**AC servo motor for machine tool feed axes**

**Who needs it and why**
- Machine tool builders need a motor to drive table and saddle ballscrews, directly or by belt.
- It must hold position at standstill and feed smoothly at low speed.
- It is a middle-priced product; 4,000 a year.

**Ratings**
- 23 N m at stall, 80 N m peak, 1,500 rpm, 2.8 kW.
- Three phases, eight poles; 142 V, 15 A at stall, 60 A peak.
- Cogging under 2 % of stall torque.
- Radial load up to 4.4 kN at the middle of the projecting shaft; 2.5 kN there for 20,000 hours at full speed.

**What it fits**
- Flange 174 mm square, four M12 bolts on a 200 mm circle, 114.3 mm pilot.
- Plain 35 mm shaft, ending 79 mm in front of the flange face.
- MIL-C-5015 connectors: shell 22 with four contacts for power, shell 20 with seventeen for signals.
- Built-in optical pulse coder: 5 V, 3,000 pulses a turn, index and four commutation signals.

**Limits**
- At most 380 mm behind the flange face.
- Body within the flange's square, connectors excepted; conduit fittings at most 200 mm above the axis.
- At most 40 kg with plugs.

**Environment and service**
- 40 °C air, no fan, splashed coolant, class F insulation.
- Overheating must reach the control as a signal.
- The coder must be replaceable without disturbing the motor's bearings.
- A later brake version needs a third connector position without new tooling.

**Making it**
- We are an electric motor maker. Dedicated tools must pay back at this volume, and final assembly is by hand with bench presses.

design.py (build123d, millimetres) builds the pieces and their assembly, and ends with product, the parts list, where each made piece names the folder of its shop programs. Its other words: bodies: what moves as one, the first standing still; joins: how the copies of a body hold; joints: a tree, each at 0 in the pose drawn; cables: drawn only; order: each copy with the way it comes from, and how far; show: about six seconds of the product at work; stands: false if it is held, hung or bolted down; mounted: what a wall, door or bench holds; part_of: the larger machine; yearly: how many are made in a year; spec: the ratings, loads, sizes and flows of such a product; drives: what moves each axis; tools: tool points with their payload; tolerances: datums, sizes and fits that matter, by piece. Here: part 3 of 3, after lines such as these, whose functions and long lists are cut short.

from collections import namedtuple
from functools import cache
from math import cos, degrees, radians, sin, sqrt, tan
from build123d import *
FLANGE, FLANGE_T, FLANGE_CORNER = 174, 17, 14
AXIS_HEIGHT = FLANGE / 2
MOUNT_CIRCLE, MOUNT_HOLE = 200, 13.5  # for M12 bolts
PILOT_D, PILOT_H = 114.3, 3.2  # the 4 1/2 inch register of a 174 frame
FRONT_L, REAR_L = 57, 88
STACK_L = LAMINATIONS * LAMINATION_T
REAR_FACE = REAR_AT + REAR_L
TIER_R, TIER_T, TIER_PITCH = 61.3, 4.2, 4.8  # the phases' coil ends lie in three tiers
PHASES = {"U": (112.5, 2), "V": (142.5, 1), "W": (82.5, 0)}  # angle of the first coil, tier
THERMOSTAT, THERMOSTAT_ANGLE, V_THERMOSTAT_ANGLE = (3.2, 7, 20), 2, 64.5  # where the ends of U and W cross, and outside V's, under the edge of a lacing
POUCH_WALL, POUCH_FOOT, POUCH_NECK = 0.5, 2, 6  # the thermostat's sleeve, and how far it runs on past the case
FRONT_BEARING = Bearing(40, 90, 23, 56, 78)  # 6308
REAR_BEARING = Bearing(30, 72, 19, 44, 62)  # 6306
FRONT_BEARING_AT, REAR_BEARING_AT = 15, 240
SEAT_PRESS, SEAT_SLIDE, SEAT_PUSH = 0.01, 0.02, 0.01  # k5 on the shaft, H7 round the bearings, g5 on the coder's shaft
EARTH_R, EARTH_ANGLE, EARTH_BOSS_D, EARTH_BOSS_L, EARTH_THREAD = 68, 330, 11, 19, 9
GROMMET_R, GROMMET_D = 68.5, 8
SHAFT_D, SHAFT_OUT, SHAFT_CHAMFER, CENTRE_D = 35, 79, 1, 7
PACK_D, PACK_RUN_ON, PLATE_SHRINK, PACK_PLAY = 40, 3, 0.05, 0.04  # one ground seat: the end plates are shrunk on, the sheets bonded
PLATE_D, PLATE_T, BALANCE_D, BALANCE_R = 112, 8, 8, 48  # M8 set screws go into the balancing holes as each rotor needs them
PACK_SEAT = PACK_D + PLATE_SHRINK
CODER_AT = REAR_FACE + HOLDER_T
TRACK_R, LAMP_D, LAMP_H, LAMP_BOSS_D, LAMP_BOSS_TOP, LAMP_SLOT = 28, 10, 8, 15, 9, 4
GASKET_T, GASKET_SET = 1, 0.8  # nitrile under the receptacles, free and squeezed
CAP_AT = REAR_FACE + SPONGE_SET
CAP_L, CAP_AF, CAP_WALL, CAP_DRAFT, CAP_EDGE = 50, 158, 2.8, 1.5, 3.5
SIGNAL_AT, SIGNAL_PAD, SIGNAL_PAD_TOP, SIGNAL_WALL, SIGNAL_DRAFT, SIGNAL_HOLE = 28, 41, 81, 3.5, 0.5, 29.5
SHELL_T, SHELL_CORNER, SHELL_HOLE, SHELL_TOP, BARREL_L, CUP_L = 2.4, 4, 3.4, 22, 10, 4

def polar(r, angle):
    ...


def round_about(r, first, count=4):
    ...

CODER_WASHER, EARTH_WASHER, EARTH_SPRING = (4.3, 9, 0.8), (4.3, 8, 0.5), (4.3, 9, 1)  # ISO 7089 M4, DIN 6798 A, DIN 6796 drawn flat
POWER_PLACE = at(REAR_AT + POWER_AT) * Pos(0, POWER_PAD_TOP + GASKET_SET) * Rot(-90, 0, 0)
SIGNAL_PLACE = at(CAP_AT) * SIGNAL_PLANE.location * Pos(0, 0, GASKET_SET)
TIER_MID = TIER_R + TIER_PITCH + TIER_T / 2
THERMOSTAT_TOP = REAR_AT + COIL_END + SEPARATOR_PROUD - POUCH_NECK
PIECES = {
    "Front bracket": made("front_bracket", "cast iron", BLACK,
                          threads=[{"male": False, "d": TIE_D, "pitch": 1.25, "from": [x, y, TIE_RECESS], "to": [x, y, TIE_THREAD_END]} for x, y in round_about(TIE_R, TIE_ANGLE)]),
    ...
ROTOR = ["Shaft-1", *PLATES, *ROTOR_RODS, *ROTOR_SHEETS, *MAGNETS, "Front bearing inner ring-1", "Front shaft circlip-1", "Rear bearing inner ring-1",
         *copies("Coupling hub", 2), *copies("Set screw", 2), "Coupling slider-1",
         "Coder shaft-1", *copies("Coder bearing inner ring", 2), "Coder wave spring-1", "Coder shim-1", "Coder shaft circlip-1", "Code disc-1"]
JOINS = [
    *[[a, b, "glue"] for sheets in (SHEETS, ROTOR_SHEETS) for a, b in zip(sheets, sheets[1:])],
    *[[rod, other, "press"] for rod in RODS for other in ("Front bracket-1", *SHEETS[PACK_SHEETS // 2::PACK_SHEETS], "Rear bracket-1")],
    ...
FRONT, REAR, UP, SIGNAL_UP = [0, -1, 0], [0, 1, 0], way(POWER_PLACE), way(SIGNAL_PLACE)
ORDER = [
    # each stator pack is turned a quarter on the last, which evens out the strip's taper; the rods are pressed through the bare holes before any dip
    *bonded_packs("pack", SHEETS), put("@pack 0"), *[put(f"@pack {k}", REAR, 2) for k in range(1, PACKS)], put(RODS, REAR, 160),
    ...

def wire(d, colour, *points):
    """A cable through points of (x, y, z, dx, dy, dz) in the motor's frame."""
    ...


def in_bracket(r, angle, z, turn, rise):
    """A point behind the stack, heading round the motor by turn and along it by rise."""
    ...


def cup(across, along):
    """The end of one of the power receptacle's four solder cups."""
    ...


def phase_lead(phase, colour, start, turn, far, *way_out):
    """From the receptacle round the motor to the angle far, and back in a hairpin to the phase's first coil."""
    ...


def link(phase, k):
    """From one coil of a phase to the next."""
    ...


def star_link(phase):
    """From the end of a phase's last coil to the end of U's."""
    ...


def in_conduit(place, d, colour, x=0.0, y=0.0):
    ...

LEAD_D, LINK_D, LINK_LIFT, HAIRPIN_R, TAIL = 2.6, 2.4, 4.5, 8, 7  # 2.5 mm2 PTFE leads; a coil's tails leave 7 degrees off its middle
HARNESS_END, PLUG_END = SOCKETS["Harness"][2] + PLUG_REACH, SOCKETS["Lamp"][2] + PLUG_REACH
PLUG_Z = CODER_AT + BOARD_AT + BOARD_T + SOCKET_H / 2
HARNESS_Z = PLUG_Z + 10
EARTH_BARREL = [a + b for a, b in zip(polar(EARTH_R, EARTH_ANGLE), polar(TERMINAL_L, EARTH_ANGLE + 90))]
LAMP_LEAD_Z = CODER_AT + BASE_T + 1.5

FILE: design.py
# Supplies, both from the amplifier in the machine's cabinet, which has the fuses and the current limit, and whose contactor cuts the phases at an emergency stop:
#   three-phase PWM, 142 V, 15 A at stall and 60 A peak: power plug, receptacle pins A, B, C, leads U, V, W, four coils in series a phase, star point;
#   earth: pin D, green lead, ring terminal on the rear bracket's bare boss, and from there by the spacer rods to every sheet and the front bracket;
#   5 V, 0.2 A: signal plug, receptacle, harness, coder board; the lamp takes 30 mA from the board by its own pair.
# The harness returns A, B and Z as differential pairs, C1, C2, C4, C8, and the two thermostats' contacts in series, whose PTFE pair runs in a 4 kV sleeve and plugs into the board.
# There is no brake and no fan; at stall torque the coder stands near 100 C, and its parts are rated for 120 C or more.
# Spare length lets either receptacle be drawn out, the coder be turned and the cap be lifted off. The harness's fifteen cores are drawn as one cable
CABLES = [
    phase_lead("U", "red", cup(-1, -1), 1, 128.5, in_bracket(71, 106, 58, 1, -0.1)),
    phase_lead("V", "white", cup(-1, 1), 1, 158, in_bracket(64.5, 106, 68, 1, -0.3), in_bracket(65, 130, 62, 1, -0.2)),
    phase_lead("W", "black", cup(1, -1), -1, 52, in_bracket(65, 74, 58, -1, -0.1)),
    wire(LEAD_D, "green", cup(1, 1), in_bracket(69, 72, 69, -1, -0.2), in_bracket(69, 26, 68, -1, -0.1), in_bracket(68, 17, 58, 0, -1), in_bracket(66, 25.5, 48, 1, 0),
         in_bracket(64, 34.5, 58, 0, 1), in_bracket(63, 25, 68, -1, 0), in_bracket(63, 2, 67, -1, -0.05),
         (*EARTH_BARREL, REAR_FACE - EARTH_BOSS_L - EARTH_WASHER[2] - 2.4, *polar(1, EARTH_ANGLE - 90), 0)),
    *[link(phase, k) for phase in PHASES for k in range(3)], star_link("V"), star_link("W"),
    # from V's thermostat to the first, side by side with its lead: one core ends at the first's contact, the other runs on to the board
    wire(2.8, "blue", *[(*polar(TIER_MID + TIER_PITCH, V_THERMOSTAT_ANGLE), z, 0, 0, 1) for z in (THERMOSTAT_TOP, THERMOSTAT_TOP + 2 * POUCH_NECK)],
         in_bracket(73, 54, 48, -1, 0), in_bracket(73, 33, 48, -1, 0), in_bracket(72, 13, 48, -1, 0),
         (*polar(GROMMET_R, THERMOSTAT_ANGLE + 1.3), THERMOSTAT_TOP + 2 * POUCH_NECK, 0, 0, -1), (*polar(TIER_MID, THERMOSTAT_ANGLE + 1.3), THERMOSTAT_TOP, 0, 0, -1)),
    wire(2.8, "blue", (*polar(TIER_MID, THERMOSTAT_ANGLE - 1.3), THERMOSTAT_TOP, 0, 0, 1), (*polar(GROMMET_R, THERMOSTAT_ANGLE - 1.3), THERMOSTAT_TOP + 2 * POUCH_NECK, 0, 0, 1),
         (GROMMET_R, 0, REAR_FACE - 12, 0, 0, 1), (GROMMET_R, 0, CODER_AT + 2, 0, 0, 1), (66, -12, CODER_AT + 13, -0.3, -1, 0), (59, -28, CODER_AT + 13, -0.5, -1, 0),
         (54, -37, CODER_AT + 23, 0, 0, 1), (59, -28, CODER_AT + 33, 0.5, 1, 0), (63, -12, CODER_AT + 29, 0, 1, -0.4), (PLUG_END + 5, 0, PLUG_Z, -1, 0, 0), (PLUG_END, 0, PLUG_Z, -1, 0, 0)),
    *[wire(1, colour, (0.7 * k, -TRACK_R - LAMP_D / 2, LAMP_LEAD_Z, 0, -1, 0), (0.7 * k, -47, LAMP_LEAD_Z, 0, -1, 0), (k, -57, (LAMP_LEAD_Z + PLUG_Z) / 2, 0, 0, 1),
           (k, -47, PLUG_Z, 0, 1, 0), (k, -PLUG_END, PLUG_Z, 0, 1, 0)) for k, colour in ((1, "red"), (-1, "black"))],
    wire(5, "grey", (-HARNESS_END, 0, PLUG_Z, -1, 0, 0), (-60, -19, PLUG_Z + 3, 0, -1, 0.25), (-38, -41, HARNESS_Z, 1, 0, 0.1), (-6, -41, HARNESS_Z, 1, 0, 0),
         (26, -6, HARNESS_Z, 0, 1, 0), (8, 36, PLUG_Z + 4, -0.5, 1, -0.25),
         (0, SIGNAL_PAD_TOP + GASKET_SET - BARREL_L - CUP_L, CAP_AT + SIGNAL_AT, 0, 1, 0)),
    *[in_conduit(POWER_PLACE, 5, colour, *p) for colour, p in zip(("red", "white", "black", "green"), round_about(4.5, 45))],
    in_conduit(SIGNAL_PLACE, 12, "black"),
]


def band(d, z, size):
    """The limits of the round face of that diameter at that station, counted from its size as drawn."""
    return {"at": [0, d / 2, z], "size": size}


def bearing_seat(bearing, z, limits):
    """Its limits are counted from the bearing's bore."""
    return band(bearing.bore + SEAT_PRESS, z + bearing.width / 2, [round(limit - SEAT_PRESS, 3) for limit in limits])


PILOT_LIMITS, OUTPUT_LIMITS = [-0.025, 0], [0, 0.01]  # what the machine's bore and the coupling of a 174 frame are made for
FRONT_K5, REAR_K5 = (0.002, 0.013), (0.002, 0.011)  # ISO 286
TOLERANCES = {
    "Front bracket": {"features": [band(PILOT_D, -PILOT_H / 2, PILOT_LIMITS)]},
    "Shaft": {"features": [band(SHAFT_D, -SHAFT_OUT / 2, OUTPUT_LIMITS), bearing_seat(FRONT_BEARING, FRONT_BEARING_AT, FRONT_K5),
                           band(PACK_SEAT, FRONT_L + STACK_L / 2, "js5"), bearing_seat(REAR_BEARING, REAR_BEARING_AT, REAR_K5)]},
    # the stainless plates grow more than the shaft, and must stay tight on a hot rotor
    "End plate": {"features": [band(PACK_D, PLATE_T / 2, "JS7")]},
}

STALL_TORQUE, PEAK_TORQUE, RPM = 23, 80, 1500
RADIAL_LOAD, LOAD_POINT = 4400, [0, -SHAFT_OUT / 2, AXIS_HEIGHT]  # the most that a belt or gear may put on the shaft; 2700 N leaves the front bearing 20000 hours at full speed
product = {
    "name": "AC servo motor, 23 N m, 1500 rpm",
    "yearly": 4000,
    "pieces": PIECES,
    "bodies": {"stator": ["Front bracket-1"], "rotor": ROTOR},
    "joins": JOINS,
    "joints": [{"name": "shaft", "type": "hinge", "on": "stator", "moves": "rotor", "at": [0, FRONT_BEARING_AT, AXIS_HEIGHT], "axis": REAR}],
    "drives": [{"joint": "shaft", "by": ["Stator coil U-1", "Rotor magnet-1"], "rated": STALL_TORQUE, "peak": PEAK_TORQUE, "speed": 6 * RPM, "brake": False}],
    "cables": CABLES,
    "order": ORDER,
    "tolerances": TOLERANCES,
    "show": [{"move": {"shaft": 90}, "seconds": 0.8}, {"move": {"shaft": 180}, "seconds": 0.8}, {"move": {"shaft": 1080}, "seconds": 2.4, "steady": True},
             {"move": {"shaft": 0}, "seconds": 2}],
    "stands": False, "mounted": ["Front bracket-1"], "part_of": "machine tool feed axis",
    # a motor has no payload: this is the radial load that its shaft may carry
    "tools": [{"on": "Shaft-1", "at": LOAD_POINT, "payload_kg": round(RADIAL_LOAD / 9.81)}],
    "spec": {"size": [FLANGE, SHAFT_OUT + CAP_AT + CAP_L, None], "grams": 34700,  # about 34 kg for the motor, and an estimate for two plugs with their fittings
             "mates": [["Front bracket-1", f"PCD {MOUNT_CIRCLE}"]], "volts": 142, "watts": 2800,
             "loads": [{"on": "Shaft-1", "newtons": RADIAL_LOAD, "way": [0, 0, -1], "at": LOAD_POINT}, {"joint": "shaft", "newton_metres": PEAK_TORQUE}]},
}
